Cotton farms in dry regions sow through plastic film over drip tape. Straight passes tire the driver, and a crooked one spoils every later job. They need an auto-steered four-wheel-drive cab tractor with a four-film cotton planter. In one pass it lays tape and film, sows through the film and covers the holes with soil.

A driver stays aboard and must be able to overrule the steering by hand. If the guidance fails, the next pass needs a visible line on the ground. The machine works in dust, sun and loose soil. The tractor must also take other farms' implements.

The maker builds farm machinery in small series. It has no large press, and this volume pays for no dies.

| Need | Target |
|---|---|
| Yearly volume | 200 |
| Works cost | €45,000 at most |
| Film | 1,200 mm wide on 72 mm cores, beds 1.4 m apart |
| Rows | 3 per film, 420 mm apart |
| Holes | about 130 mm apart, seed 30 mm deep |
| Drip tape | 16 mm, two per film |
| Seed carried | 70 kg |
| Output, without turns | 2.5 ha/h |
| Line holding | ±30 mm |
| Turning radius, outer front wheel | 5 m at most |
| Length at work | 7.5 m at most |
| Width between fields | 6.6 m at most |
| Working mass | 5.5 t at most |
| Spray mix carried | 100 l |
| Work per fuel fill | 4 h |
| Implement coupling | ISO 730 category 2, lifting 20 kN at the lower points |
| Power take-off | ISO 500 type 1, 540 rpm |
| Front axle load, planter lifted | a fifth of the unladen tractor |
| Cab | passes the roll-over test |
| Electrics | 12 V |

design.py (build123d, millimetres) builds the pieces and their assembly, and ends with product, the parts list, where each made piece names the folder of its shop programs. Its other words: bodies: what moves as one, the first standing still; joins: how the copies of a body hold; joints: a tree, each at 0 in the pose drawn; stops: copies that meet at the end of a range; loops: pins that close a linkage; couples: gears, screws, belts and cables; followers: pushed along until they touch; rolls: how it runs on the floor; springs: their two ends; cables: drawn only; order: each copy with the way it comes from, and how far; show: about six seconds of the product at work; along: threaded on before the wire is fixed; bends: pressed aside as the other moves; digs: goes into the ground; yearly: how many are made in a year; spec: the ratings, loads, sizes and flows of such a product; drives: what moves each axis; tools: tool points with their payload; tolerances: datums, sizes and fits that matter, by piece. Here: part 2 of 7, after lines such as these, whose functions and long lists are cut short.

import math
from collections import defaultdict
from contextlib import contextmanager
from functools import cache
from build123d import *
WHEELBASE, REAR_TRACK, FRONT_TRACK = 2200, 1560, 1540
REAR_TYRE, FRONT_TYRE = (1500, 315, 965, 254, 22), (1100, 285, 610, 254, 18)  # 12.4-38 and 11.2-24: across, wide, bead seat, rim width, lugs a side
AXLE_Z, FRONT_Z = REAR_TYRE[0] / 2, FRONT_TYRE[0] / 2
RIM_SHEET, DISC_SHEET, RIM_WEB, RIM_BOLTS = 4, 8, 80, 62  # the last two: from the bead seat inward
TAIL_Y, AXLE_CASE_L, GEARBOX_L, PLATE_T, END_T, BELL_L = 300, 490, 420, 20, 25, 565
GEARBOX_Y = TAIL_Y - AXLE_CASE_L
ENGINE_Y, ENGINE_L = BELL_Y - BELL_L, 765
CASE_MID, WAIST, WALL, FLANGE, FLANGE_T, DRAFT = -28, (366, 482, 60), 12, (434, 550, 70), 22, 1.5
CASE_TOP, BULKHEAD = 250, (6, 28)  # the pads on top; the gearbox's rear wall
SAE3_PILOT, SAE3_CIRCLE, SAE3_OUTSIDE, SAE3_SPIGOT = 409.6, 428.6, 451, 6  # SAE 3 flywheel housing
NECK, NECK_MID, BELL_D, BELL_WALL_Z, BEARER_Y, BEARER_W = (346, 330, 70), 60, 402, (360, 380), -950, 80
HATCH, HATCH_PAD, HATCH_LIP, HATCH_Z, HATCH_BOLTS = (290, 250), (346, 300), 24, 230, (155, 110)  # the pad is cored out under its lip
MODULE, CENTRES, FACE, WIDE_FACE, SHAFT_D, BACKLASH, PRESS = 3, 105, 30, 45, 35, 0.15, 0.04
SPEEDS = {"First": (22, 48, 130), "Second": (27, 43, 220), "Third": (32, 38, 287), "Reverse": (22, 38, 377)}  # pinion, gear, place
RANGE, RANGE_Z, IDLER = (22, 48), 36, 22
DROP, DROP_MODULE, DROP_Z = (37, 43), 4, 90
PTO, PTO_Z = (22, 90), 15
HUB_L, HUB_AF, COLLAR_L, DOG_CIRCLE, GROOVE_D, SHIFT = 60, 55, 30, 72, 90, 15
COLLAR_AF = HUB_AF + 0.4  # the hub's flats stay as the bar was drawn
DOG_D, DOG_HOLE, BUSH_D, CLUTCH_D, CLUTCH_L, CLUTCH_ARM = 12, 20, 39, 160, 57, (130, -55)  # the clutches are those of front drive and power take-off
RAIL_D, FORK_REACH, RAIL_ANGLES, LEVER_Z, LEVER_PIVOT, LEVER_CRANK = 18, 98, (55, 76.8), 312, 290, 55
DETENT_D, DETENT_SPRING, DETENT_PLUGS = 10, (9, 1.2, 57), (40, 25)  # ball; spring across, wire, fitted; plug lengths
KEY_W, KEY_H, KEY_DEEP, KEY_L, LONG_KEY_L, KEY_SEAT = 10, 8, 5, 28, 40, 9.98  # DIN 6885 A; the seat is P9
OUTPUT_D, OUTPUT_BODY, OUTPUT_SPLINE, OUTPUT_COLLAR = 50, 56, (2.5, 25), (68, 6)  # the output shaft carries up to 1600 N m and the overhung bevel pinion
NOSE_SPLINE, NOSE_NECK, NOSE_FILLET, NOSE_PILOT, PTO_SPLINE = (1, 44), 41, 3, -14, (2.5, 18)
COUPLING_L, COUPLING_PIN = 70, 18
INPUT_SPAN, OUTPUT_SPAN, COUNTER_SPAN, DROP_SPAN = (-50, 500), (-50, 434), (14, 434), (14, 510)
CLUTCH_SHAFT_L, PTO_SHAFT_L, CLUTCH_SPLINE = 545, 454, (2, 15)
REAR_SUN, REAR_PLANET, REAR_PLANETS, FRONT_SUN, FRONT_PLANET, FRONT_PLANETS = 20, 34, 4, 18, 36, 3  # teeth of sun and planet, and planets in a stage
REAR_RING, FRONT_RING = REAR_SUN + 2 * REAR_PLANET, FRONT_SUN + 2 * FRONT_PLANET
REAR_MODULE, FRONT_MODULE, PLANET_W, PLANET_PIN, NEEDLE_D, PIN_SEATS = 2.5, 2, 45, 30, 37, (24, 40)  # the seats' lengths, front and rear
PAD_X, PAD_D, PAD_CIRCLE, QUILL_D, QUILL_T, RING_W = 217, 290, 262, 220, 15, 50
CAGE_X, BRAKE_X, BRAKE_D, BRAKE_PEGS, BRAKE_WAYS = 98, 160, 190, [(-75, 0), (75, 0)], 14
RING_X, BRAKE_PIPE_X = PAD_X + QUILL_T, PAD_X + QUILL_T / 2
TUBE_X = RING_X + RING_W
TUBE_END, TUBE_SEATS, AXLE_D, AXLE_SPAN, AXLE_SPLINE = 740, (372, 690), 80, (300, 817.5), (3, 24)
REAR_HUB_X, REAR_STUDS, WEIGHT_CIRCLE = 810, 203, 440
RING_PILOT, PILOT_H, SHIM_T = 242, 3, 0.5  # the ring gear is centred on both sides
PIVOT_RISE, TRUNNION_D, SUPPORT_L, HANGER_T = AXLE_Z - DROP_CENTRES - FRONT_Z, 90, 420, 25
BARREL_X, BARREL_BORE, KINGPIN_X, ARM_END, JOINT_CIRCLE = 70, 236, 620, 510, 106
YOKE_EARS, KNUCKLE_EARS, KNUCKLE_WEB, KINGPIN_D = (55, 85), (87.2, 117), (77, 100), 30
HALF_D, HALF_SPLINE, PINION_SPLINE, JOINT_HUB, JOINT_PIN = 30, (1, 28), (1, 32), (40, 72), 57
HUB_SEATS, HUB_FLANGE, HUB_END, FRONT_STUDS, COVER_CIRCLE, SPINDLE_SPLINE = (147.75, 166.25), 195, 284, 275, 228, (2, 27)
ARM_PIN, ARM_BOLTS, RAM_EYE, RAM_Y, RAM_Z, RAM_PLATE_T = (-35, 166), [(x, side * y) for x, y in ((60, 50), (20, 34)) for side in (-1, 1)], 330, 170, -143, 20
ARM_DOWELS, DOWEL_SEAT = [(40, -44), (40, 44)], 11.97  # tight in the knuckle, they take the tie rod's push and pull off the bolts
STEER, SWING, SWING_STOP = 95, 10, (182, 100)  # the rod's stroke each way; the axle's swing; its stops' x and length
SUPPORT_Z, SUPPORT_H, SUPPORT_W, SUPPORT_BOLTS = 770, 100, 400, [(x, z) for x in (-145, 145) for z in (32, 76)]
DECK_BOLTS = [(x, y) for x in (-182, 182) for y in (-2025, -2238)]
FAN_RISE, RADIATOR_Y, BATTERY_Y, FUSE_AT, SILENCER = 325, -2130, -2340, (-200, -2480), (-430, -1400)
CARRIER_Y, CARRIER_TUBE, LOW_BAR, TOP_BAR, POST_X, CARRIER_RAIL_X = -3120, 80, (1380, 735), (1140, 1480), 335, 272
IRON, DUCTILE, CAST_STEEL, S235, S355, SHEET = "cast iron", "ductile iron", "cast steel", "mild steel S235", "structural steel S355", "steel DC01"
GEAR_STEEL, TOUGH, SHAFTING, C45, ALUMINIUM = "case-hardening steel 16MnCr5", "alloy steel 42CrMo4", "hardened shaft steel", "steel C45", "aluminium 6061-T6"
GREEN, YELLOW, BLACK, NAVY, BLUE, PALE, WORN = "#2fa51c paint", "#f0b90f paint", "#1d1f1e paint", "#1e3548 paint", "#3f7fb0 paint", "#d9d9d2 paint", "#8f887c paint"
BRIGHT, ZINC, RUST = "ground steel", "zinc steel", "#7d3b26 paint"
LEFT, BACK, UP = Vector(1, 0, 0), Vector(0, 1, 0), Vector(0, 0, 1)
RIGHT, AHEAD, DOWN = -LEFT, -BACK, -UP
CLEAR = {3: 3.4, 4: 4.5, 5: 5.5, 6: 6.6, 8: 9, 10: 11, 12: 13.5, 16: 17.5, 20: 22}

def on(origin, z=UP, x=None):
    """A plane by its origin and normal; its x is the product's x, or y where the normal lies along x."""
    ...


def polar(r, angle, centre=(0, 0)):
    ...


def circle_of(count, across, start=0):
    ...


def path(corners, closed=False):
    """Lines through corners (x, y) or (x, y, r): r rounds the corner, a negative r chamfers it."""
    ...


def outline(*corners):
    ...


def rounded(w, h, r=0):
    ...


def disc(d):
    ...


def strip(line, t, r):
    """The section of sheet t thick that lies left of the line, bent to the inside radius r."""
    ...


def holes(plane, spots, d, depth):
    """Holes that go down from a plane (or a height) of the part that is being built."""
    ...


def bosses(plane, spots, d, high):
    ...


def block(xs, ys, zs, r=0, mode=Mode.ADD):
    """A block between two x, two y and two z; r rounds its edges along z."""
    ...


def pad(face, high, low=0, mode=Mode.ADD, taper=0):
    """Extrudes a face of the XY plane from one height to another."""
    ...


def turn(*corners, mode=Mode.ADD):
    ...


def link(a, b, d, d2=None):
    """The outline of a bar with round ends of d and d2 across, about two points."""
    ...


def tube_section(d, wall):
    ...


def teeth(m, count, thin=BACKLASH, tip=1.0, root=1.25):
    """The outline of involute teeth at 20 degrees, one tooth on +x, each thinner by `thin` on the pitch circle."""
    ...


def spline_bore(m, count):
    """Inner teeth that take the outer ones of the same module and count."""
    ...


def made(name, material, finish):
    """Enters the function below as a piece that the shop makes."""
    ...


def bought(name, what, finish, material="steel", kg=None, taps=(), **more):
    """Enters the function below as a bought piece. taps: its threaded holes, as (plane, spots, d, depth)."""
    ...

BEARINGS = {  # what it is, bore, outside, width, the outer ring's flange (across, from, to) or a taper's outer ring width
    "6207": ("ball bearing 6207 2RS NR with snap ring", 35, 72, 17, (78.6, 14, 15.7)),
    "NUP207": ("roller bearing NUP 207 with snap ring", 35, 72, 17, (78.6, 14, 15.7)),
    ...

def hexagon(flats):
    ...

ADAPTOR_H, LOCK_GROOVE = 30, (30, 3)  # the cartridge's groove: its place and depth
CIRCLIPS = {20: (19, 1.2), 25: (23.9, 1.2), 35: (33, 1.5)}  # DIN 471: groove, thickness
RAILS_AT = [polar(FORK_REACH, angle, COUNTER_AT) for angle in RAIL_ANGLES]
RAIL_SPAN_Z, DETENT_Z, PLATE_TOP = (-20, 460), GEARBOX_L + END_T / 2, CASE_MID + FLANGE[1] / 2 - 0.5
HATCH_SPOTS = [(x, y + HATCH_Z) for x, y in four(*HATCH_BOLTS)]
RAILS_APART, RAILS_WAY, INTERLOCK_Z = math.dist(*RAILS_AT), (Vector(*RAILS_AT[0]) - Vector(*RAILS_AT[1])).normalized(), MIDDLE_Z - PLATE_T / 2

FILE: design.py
@made("Idler spacer", S235, "steel")
def make_idler_spacer():
    with BuildPart() as spacer:
        turn((25.2, 0, -1), (36, 0), (36, GEARBOX_L - SPEEDS["Reverse"][2] - FACE), (25.2, GEARBOX_L - SPEEDS["Reverse"][2] - FACE))
    return spacer.part


@made("Gear spacer", S235, "steel")
def make_gear_spacer():
    with BuildPart() as spacer:
        pad(tube_section(80, 6), DROP_Z - RANGE_Z - WIDE_FACE)
    return spacer.part


@made("Thrust collar", C45, BRIGHT)
def make_thrust_collar():
    with BuildPart() as collar:
        turn((SHAFT_D - PRESS, 0, -1), (50, 0), (50, 10), (SHAFT_D - PRESS, 10, -1))
    return collar.part


@made("Output collar", C45, BRIGHT)
def make_output_collar():  # one each side of the output shaft's gears
    (d, w), bore = OUTPUT_COLLAR, OUTPUT_BODY - PRESS
    with BuildPart() as collar:
        turn((bore, 0, -0.5), (d, 0), (d, w), (bore, w, -0.5))
    return collar.part


@made("Shift hub", C45, BRIGHT)
def make_shift_hub():
    with BuildPart() as hub:
        pad(hexagon(HUB_AF), HUB_L)
        turn((0, 0), (SHAFT_D + 2, 0), (SHAFT_D - PRESS, 1), (SHAFT_D - PRESS, HUB_L - 1), (SHAFT_D + 2, HUB_L), (0, HUB_L), mode=Mode.SUBTRACT)
        block((0, SHAFT_D / 2 + 3.3), (-KEY_W / 2, KEY_W / 2), (0, HUB_L), mode=Mode.SUBTRACT)
    return hub.part


@made("Shift collar", TOUGH, BRIGHT)
def make_shift_collar():
    h = COLLAR_L / 2
    with BuildPart() as collar:
        turn((0, -h), (110, -h, -1), (110, -5.2), (GROOVE_D, -5.2), (GROOVE_D, 5.2), (110, 5.2), (110, h, -1), (0, h))
        pad(hexagon(COLLAR_AF), h, -h, Mode.SUBTRACT)
        holes(h, circle_of(3, DOG_CIRCLE, 60), DOG_D - PRESS, COLLAR_L)
    return collar.part


@made("Shift fork", S355, "steel")
def make_shift_fork():  # about the collar's axis, its rail on +x
    with BuildPart() as fork:
        pad(outline((-6, -60, 4), (44, -60, 20), (FORK_REACH - 24, -17, 20), (FORK_REACH + 17, -17, 16), (FORK_REACH + 17, 17, 16), (FORK_REACH - 24, 17, 20), (44, 60, 20), (-6, 60, 4)), 10)
        pad(link((-30, 0), (0, 0), GROOVE_D + 1), 10, mode=Mode.SUBTRACT)
        holes(10, [(FORK_REACH, 0)], RAIL_D - PRESS, 10)
    return fork.part


@made("Shift rail", SHAFTING, BRIGHT)
def make_shift_rail():
    with BuildPart() as rail:
        turn((0, RAIL_SPAN_Z[0]), (RAIL_D, RAIL_SPAN_Z[0], -1), (RAIL_D, RAIL_SPAN_Z[1], -1), (0, RAIL_SPAN_Z[1]))
        for z in (INTERLOCK_Z, DETENT_Z - SHIFT, DETENT_Z, DETENT_Z + SHIFT):
            pad(tube_section(RAIL_D, 2), z + 3, z - 3, Mode.SUBTRACT)
        holes(on((RAIL_D / 2, 0, LEVER_Z), LEFT), [(0, 0)], 8 - PRESS / 2, RAIL_D)
    return rail.part


@bought("Detent ball", f"steel ball {DETENT_D}", BRIGHT, "bearing steel 100Cr6")
def make_detent_ball():
    with BuildPart() as ball:
        Sphere(DETENT_D / 2)
    return ball.part


INTERLOCK_L = 2 * DETENT_D  # 1 longer than the gap between the rails


@bought("Interlock pin", f"hardened ball-ended pin {DETENT_D} x {INTERLOCK_L}", BRIGHT, "bearing steel 100Cr6")
def make_interlock_pin():  # a rail that leaves neutral pushes it into the other's groove
    r, h = DETENT_D / 2, INTERLOCK_L / 2
    with BuildPart() as pin:
        turn((0, -h), (DETENT_D, -h, r), (DETENT_D, h, r), (0, h))
    return pin.part


@made("Detent spring", "spring steel", "steel")
def make_detent_spring():
    with BuildPart() as spring:
        pad(tube_section(*DETENT_SPRING[:2]), DETENT_SPRING[2])
    return spring.part


@made("Gear lever", TOUGH, BLACK)
def make_gear_lever():  # about its pivot; the slot takes the rail's pin. One lever is cranked back and one ahead
    knob = [(7, 464), (5, 464), (7, 470), (5, 470), (7, 476), (7, 480, 2)]  # its barbs keep the knob
    side = [(0, 11, -166, 3), (0, 16, 0), (0, 12, 150, 60), (LEVER_CRANK, 9, 330, 60), *((LEVER_CRANK, *corner) for corner in knob)]
    with BuildPart() as lever:
        pad(outline(*[(middle + way * half, *rest) for way in (1, -1) for middle, half, *rest in side[::way]]), 8)
        pad(link((0, -190), (0, -132), 8.3), 8, mode=Mode.SUBTRACT)
        holes(8, [(0, 0)], 12.2, 8)
    return lever.part


@bought("Lever seal", "slit rubber gaiter 24 x 74 x 3 for a 30 x 8 lever", "black rubber", "rubber NBR")
def make_lever_seal():  # under a slot of the cover
    with BuildPart() as seal:
        pad(rounded(24, 74, 10) - rounded(8, 30.4), 3)
    return seal.part


@bought("Lever knob", "push-on ball knob 30 for a 14 x 8 bar", "#e06a10 plastic", "PA6")
def make_lever_knob():
    with BuildPart() as knob:
        Sphere(15)
        block((-7, 7), (-4, 4), (-25, 5), mode=Mode.SUBTRACT)
    return knob.part


LEVERS_X = [x - RAIL_D / 2 - 10 for x, _ in RAILS_AT]


@made("Gearbox cover", S235, BLACK)
def make_gearbox_cover():  # x to the right, y ahead
    with BuildPart() as cover:
        pad(Pos(0, HATCH_Z) * rounded(HATCH[0] + 56, HATCH[1] + 50, 20), 8)
        holes(8, HATCH_SPOTS, CLEAR[8], 8)
        for x in LEVERS_X:
            block((-x - 9, -x + 1), (LEVER_Z - 24, LEVER_Z + 24), (0, 8), 3, Mode.SUBTRACT)
    return cover.part


@made("Lever block", S235, BLACK)
def make_lever_block():  # one each side of a lever
    with BuildPart() as lug:
        pad(outline((-25, CASE_TOP + 8 - LEVER_PIVOT), (25, CASE_TOP + 8 - LEVER_PIVOT), (16, 18, 12), (-16, 18, 12)), 8)
        holes(8, [(0, 0)], 12, 8)
    return lug.part


def plain_shaft(span, keys=(), pins=(), d=SHAFT_D, key_l=KEY_L):
    """Ground bar between two places, with keyseats on +x and holes for cross pins."""
    with BuildPart() as shaft:
        turn((0, span[0]), (d, span[0], -1), (d, span[1], -1), (0, span[1]))
        for z in keys:
            extrude(on((d / 2, 0, z), LEFT, UP) * rounded(key_l, KEY_SEAT, KEY_SEAT / 2), -KEY_DEEP, mode=Mode.SUBTRACT)
        for z in pins:
            holes(on((d / 2, 0, z), LEFT), [(0, 0)], 12, d)
    return shaft.part


HUBS_Z = [SPEEDS["First"][2] + FACE, SPEEDS["Third"][2] + FACE]
INPUT_KEYS = [z + FACE / 2 for _, _, z in SPEEDS.values()]
COUNTER_KEYS = [RANGE_Z + WIDE_FACE / 2, *(z + HUB_L / 2 for z in HUBS_Z)]
OUTPUT_TEETH = [(OUTPUT_SPAN[0], NOSE_PILOT - 19), (RANGE_Z, DROP_Z + FACE)]
OUTPUT_SEAT = BULKHEAD[0] + BEARINGS["NUP310"][4][1]  # the front face of its rear bearing
DROP_KEYS = [DROP_Z - CLUTCH_L / 2]
PTO_KEYS = [PTO_Z + WIDE_FACE + CLUTCH_L / 2 - AXLE_CASE_L]
PTO_SPAN = (INPUT_SPAN[0] - PTO_SHAFT_L, INPUT_SPAN[0])
PROP_SPAN = (DROP_SPAN[1], GEARBOX_Y + WHEELBASE - 290)


@made("Input shaft", SHAFTING, BRIGHT)
def make_input_shaft():
    return plain_shaft(INPUT_SPAN, INPUT_KEYS, (INPUT_SPAN[0] + COUPLING_PIN, INPUT_SPAN[1] - COUPLING_PIN))


@made("Countershaft", TOUGH, BRIGHT)
def make_countershaft():
    return plain_shaft(COUNTER_SPAN, COUNTER_KEYS, key_l=LONG_KEY_L)


@made("Output shaft", TOUGH, BRIGHT)
def make_output_shaft():  # thick between its bearings, so that the pinion stays in mesh
    (a, b), (c, d) = OUTPUT_TEETH
    seat, front = d + OUTPUT_COLLAR[1] + 2, GEARBOX_L - 10
    with BuildPart() as shaft:
        turn((0, a), (NOSE_NECK, a), (NOSE_NECK, NOSE_PILOT, NOSE_FILLET), (OUTPUT_D, NOSE_PILOT, -1), (OUTPUT_D, OUTPUT_SEAT), (OUTPUT_BODY, OUTPUT_SEAT), (OUTPUT_BODY, seat),
             (OUTPUT_BODY - 1, seat + 2), (OUTPUT_BODY - 1, front, -1), (SHAFT_D, front), (SHAFT_D, OUTPUT_SPAN[1], -1), (0, OUTPUT_SPAN[1]))
        pad(teeth(*NOSE_SPLINE), b, a)
        pad(teeth(*OUTPUT_SPLINE), d, c)
    return shaft.part


@made("Drop shaft", SHAFTING, BRIGHT)
def make_drop_shaft():
    return plain_shaft(DROP_SPAN, DROP_KEYS, [DROP_SPAN[1] - COUPLING_PIN], key_l=LONG_KEY_L)


@made("PTO drive shaft", SHAFTING, BRIGHT)
def make_pto_drive_shaft():
    return plain_shaft(PTO_SPAN, PTO_KEYS, [PTO_SPAN[1] - COUPLING_PIN], key_l=LONG_KEY_L)


@made("Propeller shaft", C45, BLACK)
def make_propeller_shaft():
    a, b = PROP_SPAN
    with BuildPart() as shaft:
        pad(disc(SHAFT_D), b, a)
        holes(on((SHAFT_D / 2, 0, 0), LEFT), [(0, a + COUPLING_PIN), (0, b - COUPLING_PIN)], 12, SHAFT_D)
    return shaft.part


CLUTCH_TEETH = (CLUTCH_SHAFT_L - 75, CLUTCH_SHAFT_L - 25)


@made("Clutch shaft", TOUGH, BRIGHT)
def make_clutch_shaft():
    (m, count), (a, b) = CLUTCH_SPLINE, CLUTCH_TEETH
    with BuildPart() as shaft:
        turn((0, 0), (SHAFT_D, 0, -1), (SHAFT_D, a - 14), (24.8, a - 14), (24.8, b), (20, b), (20, CLUTCH_SHAFT_L, -1), (0, CLUTCH_SHAFT_L))
        pad(teeth(m, count), b, a)
        holes(on((SHAFT_D / 2, 0, COUPLING_PIN), LEFT), [(0, 0)], 12, SHAFT_D)
    return shaft.part


@made("Coupling", C45, "blackened steel")
def make_coupling():
    h = COUPLING_L / 2
    with BuildPart() as sleeve:
        turn((SHAFT_D + 0.05, -h, -1), (54, -h, -1), (54, h, -1), (SHAFT_D + 0.05, h, -1))
        holes(on((27, 0, 0), LEFT), [(0, -COUPLING_PIN), (0, COUPLING_PIN)], 12, 54)
    return sleeve.part


@made("Spline sleeve", C45, "blackened steel")
def make_spline_sleeve():  # pinned to the propeller shaft, it slides on the pinion shaft
    h = COUPLING_L / 2
    with BuildPart() as sleeve:
        turn((SHAFT_D + 0.05, -h, -1), (54, -h, -1), (54, h, -1), (0, h), (0, 0), (SHAFT_D + 0.05, 0))
        pad(spline_bore(*PINION_SPLINE), h, mode=Mode.SUBTRACT)
        holes(on((27, 0, 0), LEFT), [(0, -COUPLING_PIN)], 12, 54)
    return sleeve.part


@bought("PTO stub", "PTO stub shaft 35 mm, six splines, ISO 500 type 1", BRIGHT, TOUGH)
def make_pto_stub():
    with BuildPart() as stub:
        add(plain_shaft((-190, PTO_Z)))
        turn((0, 4), (46, 4), (46, PTO_Z), (0, PTO_Z))
        pad(teeth(*PTO_SPLINE, tip=1.25), PTO_Z + FACE, PTO_Z)  # tight on its tips
        pad(disc(40) - disc(28.6) - [Rot(0, 0, 60 * k) * rounded(50, 8.7) for k in range(3)], -114, -190, Mode.SUBTRACT)
    return stub.part


@bought("PTO cap", "PTO guard cap 72 with band clip", BLACK)
def make_pto_cap():
    with BuildPart() as cap:
        turn((0, -200), (78, -200, 5), (78, -70), (72, -70), (72, -197), (0, -197))
    return cap.part


# ---------------------------------------------------------------- rear axle

REAR_SET = "zerol bevel reducer 41:9 with self-locking differential"  # its teeth push the pinion ahead either way, against its bearing's snap ring


@bought("Rear bevel pinion", REAR_SET, BRIGHT, GEAR_STEEL)
def make_rear_bevel_pinion():  # z from the axle's middle ahead
    pilot, back = NOSE_PILOT - NOSE_FILLET - GEARBOX_Y, OUTPUT_SEAT - BEARINGS["NUP310"][3] - GEARBOX_Y
    with BuildPart() as pinion:
        turn((0, 105), (46, 105), (66, 150), (68, 156), (68, back), (OUTPUT_D - PRESS, back), (OUTPUT_D - PRESS, pilot), (0, pilot))
        pad(spline_bore(*NOSE_SPLINE), pilot, OUTPUT_SPAN[0] - GEARBOX_Y - 0.5, Mode.SUBTRACT)
    return pinion.part


@bought("Rear crown wheel", REAR_SET, BRIGHT, GEAR_STEEL, 24)
def make_rear_crown_wheel():  # with its cage, whose bevel planets aren't drawn
    end = CAGE_X + 26
    with BuildPart() as cage:
        turn((56, -end), (70, -end), (70, -CAGE_X), (92, -CAGE_X), (150, -60), (150, 48), (210, 48), (210, 23.8), (300, 33.8), (300, 62), (150, 70), (92, CAGE_X), (70, CAGE_X), (70, end), (56, end),
             (56, 70.2), (112, 70.2), (112, 19.8), (0, 19.8), (0, -19.8), (112, -19.8), (112, -70.2), (56, -70.2))
    return cage.part


@bought("Rear side gear", REAR_SET, BRIGHT, GEAR_STEEL)
def make_rear_side_gear():
    with BuildPart() as gear:
        turn((0, 20), (80, 20), (111.8, 40), (111.8, 70), (0, 70))
        pad(spline_bore(REAR_MODULE, REAR_SUN), 70, 30, Mode.SUBTRACT)
    return gear.part


@made("Rear sun shaft", GEAR_STEEL, BRIGHT)
def make_rear_sun_shaft():  # its teeth run on as the spline for brake and side gear
    with BuildPart() as sun:
        pad(teeth(REAR_MODULE, REAR_SUN), TUBE_X - 0.3, 30.2)
    return sun.part


@made("Bearing carrier", IRON, BLACK)
def make_bearing_carrier():
    seat, face = CAGE_X + BEARINGS["30214"][3] + SHIM_T, RING_X + PILOT_H - 0.5
    with BuildPart() as quill:
        turn((125, CAGE_X + 2, -1), (160, CAGE_X + 2, -2), (160, 125), (QUILL_D - 0.05, 150), (QUILL_D - 0.05, PAD_X), (PAD_D, PAD_X), (PAD_D, RING_X), (RING_PILOT - 0.05, RING_X), (RING_PILOT - 0.05, face, -0.5),
             (BRAKE_D - PRESS, face, -1), (BRAKE_D - PRESS, BRAKE_X), (110, BRAKE_X), (110, seat), (125, seat))
        holes(RING_X, circle_of(8, PAD_CIRCLE, 22.5), CLEAR[12], QUILL_T)
        holes(BRAKE_X, BRAKE_PEGS, CLEAR[12], 14)
        holes(on((0, PAD_D / 2, BRAKE_PIPE_X), BACK), [(-BRAKE_WAYS, 0), (BRAKE_WAYS, 0)], 7, (PAD_D - BRAKE_D) / 2 + 3)  # for hose and parking cable
    return quill.part


BRAKE = "oil-immersed multi-disc brake 190, 1500 N m, hydraulic, with a cable-worked ball ramp for parking"


@bought("Brake housing", BRAKE, "steel", kg=7)
def make_brake_housing():
    with BuildPart() as brake:
        turn((72, 0), (BRAKE_D, 0, -1), (BRAKE_D, 68), (72, 68), (72, 48.2), (166, 48.2), (166, 19.8), (72, 19.8))
        bosses(-10, BRAKE_PEGS, CLEAR[12] - 0.2, 10)  # they take its torque
    return brake.part


@bought("Brake discs", BRAKE, "bronze", kg=3)
def make_brake_discs():
    with BuildPart() as discs:
        turn((0, 10), (71.8, 10), (71.8, 20), (164, 20), (164, 48), (71.8, 48), (71.8, 58), (0, 58))
        pad(spline_bore(REAR_MODULE, REAR_SUN), 58, 10, Mode.SUBTRACT)
    return discs.part


@made("Rear ring gear", TOUGH, BLACK)
def make_rear_ring_gear():
    with BuildPart() as ring:
        pad(disc(PAD_D) - spline_bore(REAR_MODULE, REAR_RING), RING_W)
        for top in (PILOT_H, RING_W):
            holes(top, [(0, 0)], RING_PILOT, PILOT_H)
        holes(RING_W, circle_of(8, PAD_CIRCLE, 22.5), CLEAR[12], RING_W)
    return ring.part


def planet(m, count):
    with BuildPart() as gear:
        pad(teeth(m, count), PLANET_W)
        turn((0, 0), (NEEDLE_D + 2, 0), (NEEDLE_D, 1), (NEEDLE_D, PLANET_W - 1), (NEEDLE_D + 2, PLANET_W), (0, PLANET_W), mode=Mode.SUBTRACT)
    return gear.part


@made("Rear planet", GEAR_STEEL, BRIGHT)
def make_rear_planet():
    return planet(REAR_MODULE, REAR_PLANET)


def planet_pin(seat):
    with BuildPart() as pin:
        turn((0, -3), (46, -3), (46, 0), (PLANET_PIN, 0), (PLANET_PIN, PLANET_W + 1 + seat, -1), (0, PLANET_W + 1 + seat))
    return pin.part


@made("Planet pin", GEAR_STEEL, BRIGHT)
def make_planet_pin():
    return planet_pin(PIN_SEATS[0])


@made("Long planet pin", GEAR_STEEL, BRIGHT)
def make_long_planet_pin():
    return planet_pin(PIN_SEATS[1])


PLANET_SPOTS = {"Rear planet": circle_of(REAR_PLANETS, REAR_MODULE * (REAR_SUN + REAR_PLANET)), "Front planet": circle_of(FRONT_PLANETS, FRONT_MODULE * (FRONT_SUN + FRONT_PLANET))}


@made("Planet carrier", DUCTILE, "steel")
def make_planet_carrier():
    face, t, back = TUBE_X - 1, PIN_SEATS[1], TUBE_SEATS[0] - BEARINGS["30216"][3]
    with BuildPart() as carrier:
        turn((92, face), (186, face, -1), (186, face + t, -1), (104, face + t), (104, back - 4), (98, back), (0, back), (0, AXLE_SPAN[0]), (92, AXLE_SPAN[0]))
        pad(spline_bore(*AXLE_SPLINE), back, AXLE_SPAN[0], Mode.SUBTRACT)
        holes(face + t, PLANET_SPOTS["Rear planet"], PLANET_PIN - PRESS, t)
    return carrier.part


AXLE_TEETH = [(AXLE_SPAN[0] + 0.5, AXLE_SPAN[0] + 27), (TUBE_END, AXLE_SPAN[1])]


@made("Axle shaft", TOUGH, BRIGHT)
def make_axle_shaft():
    (a, b), (c, d) = AXLE_TEETH
    with BuildPart() as shaft:
        turn((0, a), (64, a), (64, b + 17), (AXLE_D, b + 17, -1), (AXLE_D, c - 16, -1), (64, c - 16), (64, d), (0, d))
        for low, high in AXLE_TEETH:
            pad(teeth(*AXLE_SPLINE), high, low)
        holes(a + 36, [(0, 0)], 16, 36)
        holes(d, [(0, 0)], 16, 36)
    return shaft.part


@made("End washer", S355, ZINC)
def make_end_washer():
    with BuildPart() as washer:
        pad(disc(90) - disc(CLEAR[16]), 8)
    return washer.part


def cone_spacer(d, wall, seats):
    """Between the cones of two taper bearings. It is faced to the length that gives them 0.05 of preload, so that bolt or nut is drawn up hard."""
    with BuildPart() as spacer:
        pad(tube_section(d, wall), seats[1] + 2, seats[0] - 2)
    return spacer.part


@made("Axle spacer", S355, "steel")
def make_axle_spacer():
    return cone_spacer(95, 7, TUBE_SEATS)


@made("Axle tube", IRON, BLACK)
def make_axle_tube():
    a, (b, c), lip = TUBE_X, TUBE_SEATS, TUBE_X - PILOT_H + 0.5
    with BuildPart() as tube:
        turn((200, a, -1), (RING_PILOT - 10, a), (RING_PILOT - 10, lip), (RING_PILOT - 0.05, lip, -0.5), (RING_PILOT - 0.05, a),
             (PAD_D, a), (PAD_D - 1.2, a + FLANGE_T), (232, a + FLANGE_T, 3), (228, a + 55, 30), (182, a + 115, 60), (168, TUBE_END), (140, TUBE_END, -1), (140, c), (124, c), (124, b), (140, b), (140, a + 50), (200, a + 50))
        holes(a + FLANGE_T, circle_of(8, PAD_CIRCLE, 22.5), CLEAR[12], FLANGE_T)
    return tube.part


@made("Rear hub", DUCTILE, YELLOW)
def make_rear_hub():
    back, face = TUBE_SEATS[1] + BEARINGS["30216"][3], REAR_HUB_X
    with BuildPart() as hub:
        turn((80.5, back), (100, back, -1), (100, TUBE_END + 8), (130, TUBE_END + 23), (130, face - 28), (260, face - 28, -1), (260, face, -1), (150, face), (150, face + DISC_SHEET, -1), (0, face + DISC_SHEET), (0, TUBE_END - 10), (80.5, TUBE_END - 10))
        pad(spline_bore(*AXLE_SPLINE), face + DISC_SHEET, TUBE_END - 10, Mode.SUBTRACT)
        holes(face, circle_of(8, REAR_STUDS, 22.5), 20, 28)
    return hub.part


# ---------------------------------------------------------------- wheels

def tyre(across, wide, seat, rim_w, lugs):
    """A bias tyre with two rows of slanted lugs, about z; their points lead when it turns anticlockwise."""
    h, b, bead, top = wide / 2, rim_w / 2, seat / 2, across / 2
    crown = top - 38
    half = [(bead, b - 24), (bead + 110, h - 22), (crown - 70, h - 24), (crown - 38, h - 42), (crown - 20, 50)], [(crown, 50), (crown - 20, h - 22), (crown - 60, h - 2), (bead + 110, h + 1, 130), (bead + 30, b), (bead, b)]
    other = lambda corners: [(r, -z, *rest) for r, z, *rest in corners[::-1]]
    with BuildPart() as rubber:
        revolve(Plane.XZ * outline(*half[0], *other(half[0]), *other(half[1]), *half[1]), Axis.Z)
        bars = []
        for side in (1, -1):
            plan = outline(*[(y, z * side) for y, z in ((70, -12), (34, -12), (-30, 0.5 * h), (-66, h - 2), (-26, h - 2), (10, 0.5 * h))])
            profile = [(top, -20), (top, 45), (top - 18, h - 10), (crown - 56, h - 10), (crown - 28, h - 34), (crown - 10, 45), (crown - 10, -20)]
            bar = Solid.extrude(Plane.YZ.offset(bead) * plan, (top, 0, 0)) & Solid.revolve(Plane.XZ * outline(*[(r, z * side) for r, z in profile]), 360, Axis.Z)
            bars += [bar.rotate(Axis.Z, 360 / lugs * (k + 0.25 + 0.5 * (side > 0)), transform=True) for k in range(lugs)]
        add(bars, clean=False)
    return rubber.part


@bought("Rear tyre", "tractor tyre 12.4-38 R-1, 12 ply, with tube", "#3b3835 rubber", "rubber NR", 68)
def make_rear_tyre():
    return tyre(*REAR_TYRE)


@bought("Front tyre", "tractor tyre 11.2-24 R-1 with tube", "#4a4641 rubber", "rubber NR", 38)
def make_front_tyre():
    return tyre(*FRONT_TYRE)


def rim_line(size):
    """The inside of half a W rim as (radius, z): web, well, bead seat and flange."""
    r, b, t = size[2] / 2 - RIM_SHEET, size[3] / 2 + RIM_SHEET, RIM_SHEET
    return [(r - RIM_WEB, t), (r - 26, t), (r - 22, 55), (r, 72), (r, b), (r + 30, b)]


def rim_bolts(size):
    return circle_of(8 * round(size[2] / 320), size[2] - 2 * RIM_BOLTS)  # 24 and 16: about 3 kN each at 1.6 bar


def rim_half(size):
    with BuildPart() as rim:
        revolve(Plane.XZ * strip(rim_line(size)[::-1], RIM_SHEET, 8), Axis.Z)
        holes(RIM_SHEET, rim_bolts(size), CLEAR[12], RIM_SHEET)
        holes(on((0, size[2] / 2 - 10, 32), BACK), [(0, 0)], 16, 30)  # for the tube's valve
    return rim.part


@made("Rear rim half", S355, YELLOW)
def make_rear_rim_half():  # a rolled rim is spun in two halves that are bolted together
    return rim_half(REAR_TYRE)


@made("Front rim half", S355, YELLOW)
def make_front_rim_half():
    return rim_half(FRONT_TYRE)


REAR_DISH = REAR_HUB_X + DISC_SHEET - REAR_TRACK / 2 - RIM_SHEET - DISC_SHEET
FRONT_DISH = HUB_FLANGE - (FRONT_TRACK / 2 - KINGPIN_X) - RIM_SHEET
REAR_DISC = [(75.25, 0), (300, 0), (380, REAR_DISH), (REAR_TYRE[2] / 2 - 44, REAR_DISH)]  # the inside, (radius, z)
FRONT_DISC = [(123.25, 0), (173, 0), (217, FRONT_DISH), (FRONT_TYRE[2] / 2 - 44, FRONT_DISH)]


@made("Rear wheel disc", S235, YELLOW)
def make_rear_wheel_disc():
    with BuildPart() as dish:
        revolve(Plane.XZ * strip(REAR_DISC[::-1], DISC_SHEET, 24), Axis.Z)
        holes(0, circle_of(8, REAR_STUDS, 22.5), CLEAR[20], DISC_SHEET)
        holes(0, circle_of(4, WEIGHT_CIRCLE, 45), CLEAR[16], DISC_SHEET)
        holes(REAR_DISH, rim_bolts(REAR_TYRE), CLEAR[12], DISC_SHEET)
    return dish.part


@made("Front wheel disc", S235, YELLOW)
def make_front_wheel_disc():
    with BuildPart() as dish:
        revolve(Plane.XZ * strip(FRONT_DISC[::-1], DISC_SHEET, 24), Axis.Z)
        holes(0, circle_of(8, FRONT_STUDS, 22.5), CLEAR[16], DISC_SHEET)
        holes(FRONT_DISH, rim_bolts(FRONT_TYRE), CLEAR[12], DISC_SHEET)
    return dish.part


@cache
def wheel_weight_body():
    with BuildPart() as weight:
        turn((300, 0), (570, 0), (556, 55, 12), (330, 55, 12))
    return weight.part


@made("Wheel weight", IRON, YELLOW)
def make_wheel_weight():
    with BuildPart() as weight:
        add(wheel_weight_body())
        holes(55, circle_of(4, WEIGHT_CIRCLE, 45), CLEAR[16], 55)
    return weight.part


# ---------------------------------------------------------------- front axle

TRUNNION = (SUPPORT_L / 2 - 2, SUPPORT_L / 2 + HANGER_T + 5)  # shoulder and end
CENTRE_WEB_HOLES, CENTRE_CORE = [(165, -45), (-165, -45)], (44, 100)
CARTRIDGE_SEAT = TRUNNION[1] - 100
LOCK_SPOT = (CARTRIDGE_SEAT + LOCK_GROOVE[0], PIVOT_RISE)  # two screws reach into the groove of the pinion's bearing

@cache
def axle_centre_body(stock=0):  # z along the axle, x along the pivot, y up
    with BuildPart() as body:
        h, r, (shoulder, end) = BARREL_X + stock, TRUNNION_D / 2 - 0.05 + stock, (x + stock for x in TRUNNION)
        turn((0, -h), (PAD_D - 0.05 * h + 4, -h), (PAD_D + 4, 0), (PAD_D - 0.05 * h + 4, h), (0, h))
        for side in (1, -1):
            corners = [(0, 0), (end + stock, 0), (end + stock, r), (shoulder, r), (shoulder - 0.1 * stock, 56), (0, 62)]
            revolve(Pos(0, PIVOT_RISE) * outline(*[(side * x, y) for x, y in corners]), Axis((0, PIVOT_RISE, 0), LEFT))
        for side in (1, -1):
            pad(outline((-195, 0), (-180, -62, 12), (-100, -80), (100, -80), (180, -62, 12), (195, 0)), 7 * side, taper=3)  # web
    return body.part


@made("Axle centre", DUCTILE, BLACK)
def make_axle_centre():
    with BuildPart() as centre:
        add(axle_centre_body())
        holes(BARREL_X, [(0, 0)], BARREL_BORE, 2 * BARREL_X)
        for d, deep in ((72, 100), (50, TRUNNION[1] - 60)):
            holes(on((TRUNNION[1], PIVOT_RISE, 0), LEFT), [(0, 0)], d, deep)
        holes(on((-TRUNNION[1], PIVOT_RISE, 0), RIGHT), [(0, 0)], *CENTRE_CORE)
        for z in (BARREL_X, 30 - BARREL_X):
            holes(z, circle_of(8, PAD_CIRCLE, 22.5), 12, 30)
        holes(7, CENTRE_WEB_HOLES, 5.5, 14)
        holes(BARREL_X, [LOCK_SPOT], 12, 2 * BARREL_X)
    return centre.part


FRONT_SET = "hypoid bevel reducer 44:17 with limited-slip differential"
FRONT_CAGE = BARREL_X - 8


PINION_TEETH, PINION_END = (64.5, 94.5), WHEELBASE + GEARBOX_Y - PROP_SPAN[1] - 3
SLEEVE_TEETH, PINION_CLIP = (PINION_END - 25, PINION_END), CARTRIDGE_SEAT + BEARINGS["cartridge"][3]


@bought("Front bevel pinion", FRONT_SET, BRIGHT, GEAR_STEEL)
def make_front_bevel_pinion():  # z from the axle's middle to the rear
    with BuildPart() as pinion:
        turn((0, 60), (50, 60), (68, 86), (46, 94), (0, 94))
        pad(teeth(*PINION_SPLINE, -0.05, 0.98, 1.0), 94, PINION_TEETH[0], Mode.SUBTRACT)  # tight on the shaft's tips
    return pinion.part


@made("Pinion shaft", TOUGH, BRIGHT)
def make_pinion_shaft():  # its collar takes the teeth's thrust into the bearing
    (a, b), (c, d), (groove, t), neck = PINION_TEETH, SLEEVE_TEETH, CIRCLIPS[SHAFT_D], 29.4
    with BuildPart() as shaft:
        turn((0, a), (neck, a), (neck, b + 14), (44, b + 14, -3), (44, CARTRIDGE_SEAT), (SHAFT_D, CARTRIDGE_SEAT), (SHAFT_D, c - 12), (neck, c - 12), (neck, d), (0, d))
        pad(disc(SHAFT_D) - disc(groove), PINION_CLIP + t + 0.1, PINION_CLIP, Mode.SUBTRACT)
        for low, high in (PINION_TEETH, SLEEVE_TEETH):
            pad(teeth(*PINION_SPLINE), high, low)
    return shaft.part


@bought("Front crown wheel", FRONT_SET, BRIGHT, GEAR_STEEL, 9)
def make_front_crown_wheel():
    end = FRONT_CAGE + 20
    with BuildPart() as cage:
        turn((32, -end), (50, -end), (50, -FRONT_CAGE), (64, -FRONT_CAGE), (100, -44), (100, 40), (136, 40), (136, 27.6), (200, 37.4), (200, 54), (100, 56), (64, FRONT_CAGE), (50, FRONT_CAGE), (50, end), (32, end),
             (32, 45.2), (76, 45.2), (76, 7.8), (0, 7.8), (0, -7.8), (76, -7.8), (76, -45.2), (32, -45.2))
    return cage.part


@bought("Front side gear", FRONT_SET, BRIGHT, GEAR_STEEL)
def make_front_side_gear():
    with BuildPart() as gear:
        turn((0, 8), (54, 8), (75.8, 22), (75.8, 45), (0, 45))
        pad(spline_bore(*HALF_SPLINE), 45, 14, Mode.SUBTRACT)
    return gear.part


@made("Axle arm", DUCTILE, BLACK)
def make_axle_arm():
    a, seat = BARREL_X, FRONT_CAGE + BEARINGS["30210"][3] + SHIM_T
    with BuildPart() as arm:
        turn((90, FRONT_CAGE + 2, -1), (BARREL_BORE - 0.05, FRONT_CAGE + 2, -1), (BARREL_BORE - 0.05, a), (PAD_D, a), (PAD_D - 1.2, a + FLANGE_T), (222, a + FLANGE_T, 5), (160, a + 70, 50), (134, ARM_END),
             (72, ARM_END, -1), (72, ARM_END - 19), (62, ARM_END - 19), (62, seat), (90, seat))
        holes(a + FLANGE_T, circle_of(8, PAD_CIRCLE, 22.5), CLEAR[12], FLANGE_T)
        holes(ARM_END, circle_of(6, JOINT_CIRCLE), 12, 32)
    return arm.part


def steering_fork(web, ears, stock):
    """A web across z with two ears that reach to the kingpin, which lies along y through the origin."""
    way = math.copysign(1, web[0])
    with BuildPart() as fork:
        extrude(on((0, -ears[1], 0), BACK, LEFT) * outline((-70, -web[1] - way * stock), (70, -web[1] - way * stock), (70, -web[0] + way * 20, 30), (24, way * 38, 30), (-24, way * 38, 30), (-70, -web[0] + way * 20, 30)), 2 * ears[1])
        extrude(on((-80, 0, 0), LEFT) * outline((-ears[0], web[0], 8), (ears[0], web[0], 8), (ears[0], -way * 50), (-ears[0], -way * 50)), 160, dir=LEFT, mode=Mode.SUBTRACT)
    return fork.part


YOKE_WEB = (ARM_END - KINGPIN_X + 25, ARM_END - KINGPIN_X)
KINGPIN = on((0, KNUCKLE_EARS[1], 0), BACK, LEFT)  # y here is -z


@cache
def yoke_body(stock=0):
    return steering_fork(YOKE_WEB, (YOKE_EARS[0] + 8, YOKE_EARS[1]), stock)


@made("Axle yoke", CAST_STEEL, BLACK)
def make_axle_yoke():
    with BuildPart() as yoke:
        add(yoke_body())
        holes(YOKE_WEB[0], [(0, 0)], 50, 25)
        holes(YOKE_WEB[0], circle_of(6, JOINT_CIRCLE), CLEAR[12], 25)
        holes(KINGPIN, [(0, 0)], KINGPIN_D + 4, 2 * KNUCKLE_EARS[1])
    return yoke.part


@cache
def knuckle_body(stock=0):
    return steering_fork(KNUCKLE_WEB, KNUCKLE_EARS, stock)


@made("Knuckle", CAST_STEEL, BLACK)
def make_knuckle():
    with BuildPart() as knuckle:
        add(knuckle_body())
        for spots, d in (([(0, 0)], 60), (circle_of(6, JOINT_CIRCLE), CLEAR[12])):
            holes(KNUCKLE_WEB[1], spots, d, KNUCKLE_WEB[1] - KNUCKLE_WEB[0])
        holes(KINGPIN, [(0, 0)], KINGPIN_D - PRESS, 2 * KNUCKLE_EARS[1])
        for spots, d in ((ARM_BOLTS, 12), (ARM_DOWELS, DOWEL_SEAT)):
            holes(KINGPIN, [(y, -x) for x, y in spots], d, 2 * KNUCKLE_EARS[1])
    return knuckle.part


@made("Kingpin", SHAFTING, BRIGHT)
def make_kingpin():
    return plain_shaft((YOKE_EARS[0] + 8, KNUCKLE_EARS[1]), d=KINGPIN_D)


@made("Steering arm", S355, BLACK)
def make_steering_arm():  # x outward from the kingpin, y to the rear
    with BuildPart() as arm:
        pad(outline((-24, -48, 16), (80, -72, 16), (80, 68, 30), (ARM_PIN[0] + 14, ARM_PIN[1] + 34, 20), (ARM_PIN[0] - 32, ARM_PIN[1] + 14, 20)), 16)
        holes(16, ARM_BOLTS, CLEAR[12], 16)
        holes(16, ARM_DOWELS, 12.01, 16)
        holes(16, [ARM_PIN], 20.3, 16)
    return arm.part


HALF_SPAN = (14.2, KINGPIN_X - JOINT_HUB[0] - 2)


@made("Half shaft", TOUGH, BRIGHT)
def make_half_shaft():
    a, b = HALF_SPAN
    with BuildPart() as shaft:
        turn((0, a), (25.4, a), (25.4, a + 44), (HALF_D, a + 44), (HALF_D, b, -1), (0, b))
        pad(teeth(*HALF_SPLINE), a + 30, a)
        holes(on((HALF_D / 2, 0, KINGPIN_X - JOINT_PIN), LEFT), [(0, 0)], 10, HALF_D)
    return shaft.part


CARDAN = "wide-angle universal joint, 30 bores, 1200 N m"


@bought("Joint yoke", CARDAN, "blackened steel")
def make_joint_yoke():  # its eyes lie on x
    with BuildPart() as yoke:
        turn((0, JOINT_HUB[0]), (50, JOINT_HUB[0]), (50, JOINT_HUB[1], -2), (HALF_D + 0.05, JOINT_HUB[1]), (HALF_D + 0.05, JOINT_HUB[0] + 2), (0, JOINT_HUB[0] + 2))
        for side in (1, -1):
            extrude(on((0, 10, 0), BACK, LEFT) * outline((side * 32, 0), (side * 42, 0), (side * 42, -48, 10), (side * 20, -48), (side * 20, -40), (side * 32, -40, 4)), 20, dir=AHEAD)
            bosses(on((37 * side - 5, 0, 0), LEFT), [(0, 0)], 22, 10)
        holes(on((42, 0, 0), LEFT), [(0, 0)], 15.1, 84)
        holes(on((25, 0, JOINT_PIN), LEFT), [(0, 0)], 10, 50)
    return yoke.part


@bought("Joint cross", CARDAN, BRIGHT)
def make_joint_cross():
    with BuildPart() as cross:
        for way in (LEFT, BACK):
            bosses(on(way * -41, way), [(0, 0)], 15, 82)
            bosses(on(way * -31.9, way), [(0, 0)], 18, 63.8)
        Box(24, 24, 22)
    return cross.part


HUB_INNER, HUB_OUTER = HUB_SEATS[0] - BEARINGS["30212"][3], HUB_SEATS[1] + BEARINGS["30212"][3]
NUT_X, PLANET_X = HUB_OUTER + 30, HUB_END - 1 - PLANET_W


@made("Spindle", TOUGH, BRIGHT)
def make_spindle():
    a = KNUCKLE_WEB[1]
    with BuildPart() as spindle:
        turn((34, a - 10, -1), (59.95, a - 10, -1), (59.95, a), (134, a), (134, a + 14, -1), (80, a + 14), (80, HUB_INNER), (60, HUB_INNER), (60, HUB_OUTER - 1), (48.8, HUB_OUTER - 1), (48.8, NUT_X - 2), (42, NUT_X - 2), (42, NUT_X + 1),
             (45, NUT_X + 1), (45, NUT_X + 12, -1), (34, NUT_X + 12))
        pad(teeth(*SPINDLE_SPLINE) - disc(40), NUT_X - 2, HUB_OUTER + 12)
        holes(a + 14, circle_of(6, JOINT_CIRCLE), 12, 14)
    return spindle.part


@bought("Hub nut", "self-locking slotted nut GUK, M45 x 1.5, with nylon ring", BRIGHT, threads=[{"male": False, "d": 45, "pitch": 1.5, "from": [0, 0, 0], "to": [0, 0, 12]}])
def make_hub_nut():
    with BuildPart() as nut:
        pad(disc(65) - disc(45) - [Rot(0, 0, 90 * k) * Pos(32.5, 0) * rounded(5, 6) for k in range(4)], 9)
        turn((45, 9), (58, 9), (56, 12), (45, 12))
    return nut.part


@made("Hub spacer", S355, "steel")
def make_hub_spacer():
    return cone_spacer(76, 7.5, HUB_SEATS)


HUB_LIP, HUB_FLANGE_D = 4, 298  # the lip centres the cover


@made("Front hub", DUCTILE, "#5a3a22 paint")
def make_front_hub():
    a, (b, c) = KNUCKLE_WEB[1] + 15, HUB_SEATS
    with BuildPart() as hub:
        turn((110, a, -1), (146, a, -2), (146, HUB_FLANGE - 40), (180, HUB_FLANGE - 20), (HUB_FLANGE_D, HUB_FLANGE - 20, -1), (HUB_FLANGE_D, HUB_FLANGE, -1), (246, HUB_FLANGE),
             (246, HUB_END + HUB_LIP, -1), (211, HUB_END + HUB_LIP, -1), (211, HUB_FLANGE + 5), (110, HUB_FLANGE + 5, -1), (110, c), (96, c), (96, b), (110, b))
        holes(HUB_FLANGE, circle_of(8, FRONT_STUDS, 22.5), 16, 20)
        holes(HUB_END + HUB_LIP, circle_of(8, COVER_CIRCLE, 22.5), 8, 22)
    return hub.part


@made("Ring holder", TOUGH, "steel")
def make_ring_holder():  # its outer teeth hold the ring gear still
    with BuildPart() as holder:
        pad(teeth(FRONT_MODULE, FRONT_RING), NUT_X, NUT_X - 14)
        pad(disc(76), NUT_X, HUB_OUTER)
        pad(spline_bore(*SPINDLE_SPLINE), NUT_X, HUB_OUTER, Mode.SUBTRACT)
    return holder.part


@made("Front ring gear", TOUGH, "steel")
def make_front_ring_gear():
    with BuildPart() as ring:
        pad(disc(206) - spline_bore(FRONT_MODULE, FRONT_RING), HUB_END - 0.5, HUB_FLANGE + 5.5)
    return ring.part


@made("Front planet", GEAR_STEEL, BRIGHT)
def make_front_planet():
    return planet(FRONT_MODULE, FRONT_PLANET)


@made("Front sun shaft", GEAR_STEEL, BRIGHT)
def make_front_sun_shaft():
    with BuildPart() as sun:
        turn((0, JOINT_HUB[0] + 2), (HALF_D, JOINT_HUB[0] + 2, -1), (HALF_D, PLANET_X), (0, PLANET_X))
        pad(teeth(FRONT_MODULE, FRONT_SUN), PLANET_X + PLANET_W, PLANET_X)
        holes(on((HALF_D / 2, 0, JOINT_PIN), LEFT), [(0, 0)], 10, HALF_D)
    return sun.part


@made("Hub cover", DUCTILE, "#5a3a22 paint")
def make_hub_cover():  # it carries the planets
    with BuildPart() as cover:
        turn((0, 0), (210.95, 0, -0.5), (210.95, HUB_LIP), (246, HUB_LIP), (246, HUB_LIP + 12, -1), (200, HUB_LIP + 12), (176, 24), (0, 24))
        holes(24, PLANET_SPOTS["Front planet"], PLANET_PIN - PRESS, 24)
        holes(HUB_LIP + 12, circle_of(8, COVER_CIRCLE, 22.5), CLEAR[8], 12)
    return cover.part


STEERING_RAM = "through-rod steering cylinder 63/35 x 190 with fork ends and tapped lugs, 160 bar"
RAM_PLATE_X, RAM_LUGS = BARREL_X + FLANGE_T, circle_of(2, 110, 50)
RAM_TAPS = [(RAM_PLATE_X, RAM_LUGS, 12, 26), (on((0, 0, -RAM_PLATE_X), DOWN), [(x, -y) for x, y in RAM_LUGS], 12, 26)]


@bought("Steering barrel", STEERING_RAM, BLACK, kg=9, taps=RAM_TAPS)
def make_steering_barrel():  # it is bolted between two plates
    with BuildPart() as barrel:
        pad(link(*RAM_LUGS, 26) - disc(80), RAM_PLATE_X, -RAM_PLATE_X)
        for tap in RAM_TAPS:
            holes(*tap)
        turn((35.1, -190), (75, -190, -2), (75, -RAM_PLATE_X), (88, -RAM_PLATE_X), (88, RAM_PLATE_X), (75, RAM_PLATE_X), (75, 190, -2), (35.1, 190), (35.1, STEER + 12), (63, STEER + 12), (63, -STEER - 12), (35.1, -STEER - 12))
    return barrel.part


@bought("Steering rod", STEERING_RAM, "chrome", kg=6)
def make_steering_rod():  # its pins lie along y
    with BuildPart() as rod:
        turn((0, 40 - RAM_EYE), (35, 40 - RAM_EYE), (35, -12), (62.9, -12), (62.9, 12), (35, 12), (35, RAM_EYE - 40), (0, RAM_EYE - 40))
        for side in (1, -1):
            block((-19, 19), (-19, 19), sorted((side * (RAM_EYE - 42), side * (RAM_EYE + 20))))
            block((-19, 19), (-9.3, 9.3), sorted((side * (RAM_EYE - 28), side * (RAM_EYE + 20))), mode=Mode.SUBTRACT)
        holes(on((0, 19, 0), BACK), [(0, -RAM_EYE), (0, RAM_EYE)], 20.2, 38)
    return rod.part


TIE_ROD = math.dist((KINGPIN_X + ARM_PIN[0], ARM_PIN[1]), (RAM_EYE, RAM_Y))


@made("Tie rod", S355, BLACK)
def make_tie_rod():
    with BuildPart() as rod:
        pad(link((0, 0), (TIE_ROD, 0), 44), 16)
        holes(16, [(0, 0), (TIE_ROD, 0)], 20.2, 16)
    return rod.part


RAM_PLATE_BOLTS = [polar(PAD_CIRCLE / 2, a) for a in (-22.5, -67.5)] + [(RAM_Y + x, RAM_Z + y) for x, y in RAM_LUGS]


@made("Cylinder plate", S355, BLACK)
def make_cylinder_plate():  # x to the rear, y up, about the axle
    with BuildPart() as plate:
        pad(outline(polar(116, -10), (RAM_Y + 60, -66, 20), (RAM_Y + 60, RAM_Z - 62, 50), (70, RAM_Z - 62, 30), polar(116, -80)) - disc(236), RAM_PLATE_T)
        holes(RAM_PLATE_T, RAM_PLATE_BOLTS, CLEAR[12], RAM_PLATE_T)
        holes(RAM_PLATE_T, [(RAM_Y, RAM_Z)], 75.3, RAM_PLATE_T)
    return plate.part


SUPPORT_ANCHORS = [(x, y) for x in (-110, 110) for y in (-130, 40)]


@cache
def support_body():
    with BuildPart() as body:
        pad(rounded(SUPPORT_W, SUPPORT_L + 8, 4), SUPPORT_H, taper=1)
    return body.part


@cache
def support_room(past=0):
    with BuildPart() as room:
        block((-165, 165), (30 - SUPPORT_L / 2, SUPPORT_L / 2 - 30), (-past, SUPPORT_H + past), 3)
        block((-200, 200), (-SUPPORT_L / 2, SUPPORT_L / 2 - 130), (-past, 14), mode=Mode.SUBTRACT)
    return room.part


@made("Front support", IRON, BLACK)
def make_front_support():
    with BuildPart() as support:
        add(support_body())
        block((-SUPPORT_W, SUPPORT_W), (-SUPPORT_L / 2, SUPPORT_L / 2), (0, SUPPORT_H), mode=Mode.INTERSECT)
        add(support_room(), mode=Mode.SUBTRACT)
        holes(14, SUPPORT_ANCHORS, 5.5, 14)  # drains
        holes(on((0, SUPPORT_L / 2, 0), BACK, RIGHT), SUPPORT_BOLTS, CLEAR[16], 30)
        holes(on((0, -SUPPORT_L / 2, 0), AHEAD), SUPPORT_BOLTS, 16, 30)
        holes(SUPPORT_H, [(x, y + WHEELBASE) for x, y in DECK_BOLTS], 12, 30)
        holes(on((0, 0, 0), DOWN), [(-SWING_STOP[0], 0), (SWING_STOP[0], 0)], 16, 36)
    return support.part


@made("Swing stop", S235, BLACK)
def make_swing_stop():
    with BuildPart() as stop:
        pad(tube_section(32, 7), SWING_STOP[1])
    return stop.part


def hanger(half):
    """The plate that carries a trunnion, about the pivot."""
    low = SUPPORT_Z - FRONT_Z - PIVOT_RISE
    with BuildPart() as plate:
        pad(outline((-55, -80, 50), (55, -80, 50), (130, low - 75, 40), (half, low - 75, 10), (half, low + 80, 10), (175, low + SUPPORT_H - 2), (-175, low + SUPPORT_H - 2), (-half, low + 80, 10), (-half, low - 75, 10), (-130, low - 75, 40)), HANGER_T)
        holes(HANGER_T, [(0, 0)], TRUNNION_D + 5, HANGER_T)
        holes(HANGER_T, [(x, low + z) for x, z in SUPPORT_BOLTS], CLEAR[16], HANGER_T)
    return plate.part


@made("Rear hanger", S235, BLACK)
def make_rear_hanger():
    return hanger(SUPPORT_W / 2)


@made("Front hanger", S235, BLACK)
def make_front_hanger():
    return hanger(CARRIER_RAIL_X + 46)


# ---------------------------------------------------------------- engine and what stands under the hood

DIESEL = "turbocharged four-cylinder diesel engine 4.5 l, 63 kW at 2200 rpm, SAE 3, with starter, alternator, fan, electronic governor and heat shields"
ENGINE_X = ENGINE_Y - SILENCER[1]  # the turbine's outlet, ahead of the flywheel housing
ENGINE_TAPS = [(on((0, 0, 0), DOWN), circle_of(12, SAE3_CIRCLE, 15), 10, 24), (ENGINE_L, [(x, SUPPORT_Z + z - AXLE_Z - CENTRES) for x, z in SUPPORT_BOLTS], 16, 40),
               (on((-300, 430, ENGINE_X), RIGHT), [(0, -48), (0, 48)], 10, 30), (on((215, 40, 560), LEFT), [(0, -55), (0, 55)], 10, 26)]


@bought("Engine", DIESEL, "#26282a paint", IRON, 385, ENGINE_TAPS)
def make_engine():  # z ahead from the flywheel housing's face, y up from the crankshaft
    with BuildPart() as engine:
        turn((0, 0), (SAE3_OUTSIDE, 0), (SAE3_OUTSIDE, 80, -20), (0, 80))
        pad(outline((-140, -222, 30), (140, -222, 30), (175, -90), (175, 60), (135, 150), (135, 440, 10), (-135, 440, 10), (-135, 150), (-175, 60), (-175, -90)), 700, 80)  # block, head and sump
        block((-95, 95), (430, 545), (100, 680), 35)  # rocker cover
        block((135, 215), (350, 430), (140, 640), 25)  # inlet manifold
        block((-200, -135), (330, 395), (130, 650), 25)  # exhaust manifold
        bosses(on((-300, 430, ENGINE_X), LEFT), [(0, 0)], 130, 170)  # turbocharger
        block((-136, -130), (430, 508), (120, 660))  # heat shield under the hood
        block((-286, -130), (505, 508), (120, 660))
        holes(on((-190, 508, ENGINE_X), BACK), [(0, 0)], 52, 3)
        block((130, 215), (-20, 110), (470, 650), 15)  # pump drive
        bosses(80, [(-205, 20)], 115, 260)  # starter
        bosses(520, [(-185, 235)], 135, 170)  # alternator
        bosses(220, [(190, 200)], 125, 250)  # injection pump
        bosses(on((-185, 90, 430), BACK), [(0, 0)], 95, 150)  # oil filter
        bosses(700, [(0, FAN_RISE)], 90, 8)
        for side in (1, -1):
            block(sorted((side * 115, side * 178)), (-90, 20), (690, ENGINE_L))
        holes(60, [(0, 0)], SAE3_PILOT, 60)
        holes(700, [(0, 0)], 70.1, 700)
        holes(708, [(0, FAN_RISE)], 30.1, 60)
        for tap in ENGINE_TAPS:
            holes(*tap)
    return engine.part


CLUTCH_BOLTS = circle_of(6, 335)
FLYWHEEL_TAPS = [(on((0, 0, 10), DOWN), CLUTCH_BOLTS, 8, 20)]


def pulley(d):
    return [(d + 10, 712), (d + 10, 716), (d, 716), (d, 736), (d + 10, 736), (d + 10, 740)]


@bought("Crankshaft", DIESEL, BRIGHT, kg=55, taps=FLYWHEEL_TAPS)
def make_crankshaft():  # with flywheel and pulley
    with BuildPart() as crank:
        turn((20.1, 10), (380, 10), (380, 58), (90, 58), (90, 59.8), (70, 59.8), (70, 700.2), (90, 700.2), (90, 712), *pulley(150), (0, 740), (0, 40), (20.1, 40))
        holes(*FLYWHEEL_TAPS[0])
    return crank.part


@bought("Fan", DIESEL, "black plastic", "PA6", 3)
def make_fan():
    with BuildPart() as fan:
        turn((0, 650), (30, 650), (30, 708.2), (60, 708.2), (60, 712), *pulley(120), (60, 740), (60, 780), (130, 780), (130, 830), (0, 830))
        add([Pos(0, 0, 805) * Rot(0, 0, 360 / 7 * k) * Rot(25, 0, 0) * Solid.extrude(outline((55, -25), (215, -48, 15), (215, 48, 15), (55, 25)), (0, 0, 4)) for k in range(7)])
    return fan.part


@bought("Fan belt", "ribbed belt 5PK 1080", "black rubber", "rubber EPDM")
def make_fan_belt():
    with BuildPart() as belt:
        pad(link((0, 0), (0, FAN_RISE), 158, 128) - link((0, 0), (0, FAN_RISE), 150, 120), 735, 717)
    return belt.part


CLUTCH = "dry clutch 310 with diaphragm spring, 450 N m"


@bought("Clutch cover", CLUTCH, "blackened steel", kg=17)
def make_clutch_cover():
    with BuildPart() as cover:
        turn((316, 0), (356, 0), (356, 6), (320, 6), (300, 60, 10), (220, 62), (60, 70), (60, 66), (215, 56), (215, 40), (180, 40), (180, 10), (316, 10))
        holes(6, CLUTCH_BOLTS, CLEAR[8], 6)
    return cover.part


@bought("Clutch disc", CLUTCH, "#6b6258 plastic", kg=4)
def make_clutch_disc():
    with BuildPart() as lined:
        turn((0, 0), (310, 0), (310, 10), (170, 10), (150, 26), (54, 26), (54, 40), (0, 40))
        pad(spline_bore(*CLUTCH_SPLINE), 40, mode=Mode.SUBTRACT)
    return lined.part


@bought("Clutch slave", "concentric clutch slave cylinder with release bearing", "aluminium", "aluminium", 1.5)
def make_clutch_slave():
    length = BELL_L + 10 - 70 - BELL_WALL_Z[1] - 1
    with BuildPart() as slave:
        turn((80, 0), (136, 0), (136, 10), (84, 10), (84, 80), (70, 80), (70, length), (38, length), (38, 4), (80, 4))
        holes(10, circle_of(2, 116), CLEAR[8], 10)
    return slave.part


@bought("Hydraulic pump", "tandem gear pump 23 + 11 cm3, 190 bar, SAE A flange", BLACK, IRON)
def make_hydraulic_pump():
    with BuildPart() as pump:
        pad(link((0, -55), (0, 55), 34), 14)
        block((-45, 45), (-38, 38), (0, 70), 15)
        holes(14, [(0, -55), (0, 55)], CLEAR[10], 14)
    return pump.part


@bought("Silencer", "upright double-skinned silencer 180 x 620 with inlet elbow", RUST, kg=9)
def make_silencer():  # its axis is z, its inlet flange faces +x
    reach = -300 - SILENCER[0]
    with BuildPart() as can:
        turn((0, -35), (70, -35, 20), (70, 95), (180, 120, 10), (180, 720, 10), (68, 750), (68, 790), (60, 790), (60, 745), (56, 745), (56, 730), (176, 700), (176, 135), (62, 105), (62, -30), (0, -30))
        bosses(on((33, 0, 0), LEFT), [(0, 0)], 56, reach - 33)
        extrude(on((reach, 0, 0), LEFT) * link((-48, 0), (48, 0), 34) + on((reach, 0, 0), LEFT) * disc(76), 10, dir=RIGHT)
        holes(on((reach, 0, 0), LEFT), [(-48, 0), (48, 0)], CLEAR[10], 10)
        holes(on((reach, 0, 0), LEFT), [(0, 0)], 48, reach)
    return can.part


STACK = [(0, 0), (0, 470, 120), (130, 600)]


@made("Exhaust stack", S235, RUST)
def make_exhaust_stack():
    with BuildPart() as pipe:
        sweep(on((0, 0, 0), BACK) * tube_section(60, 2), path(STACK))
    return pipe.part


RADIATOR_FEET, BATTERY_FEET = [(-230, -72), (230, -72)], [(-228, 0), (228, 0)]
CLEANER_TAPS = [(on((0, -50, 400), AHEAD), [(-120, 0), (120, 0)], 8, 16)]
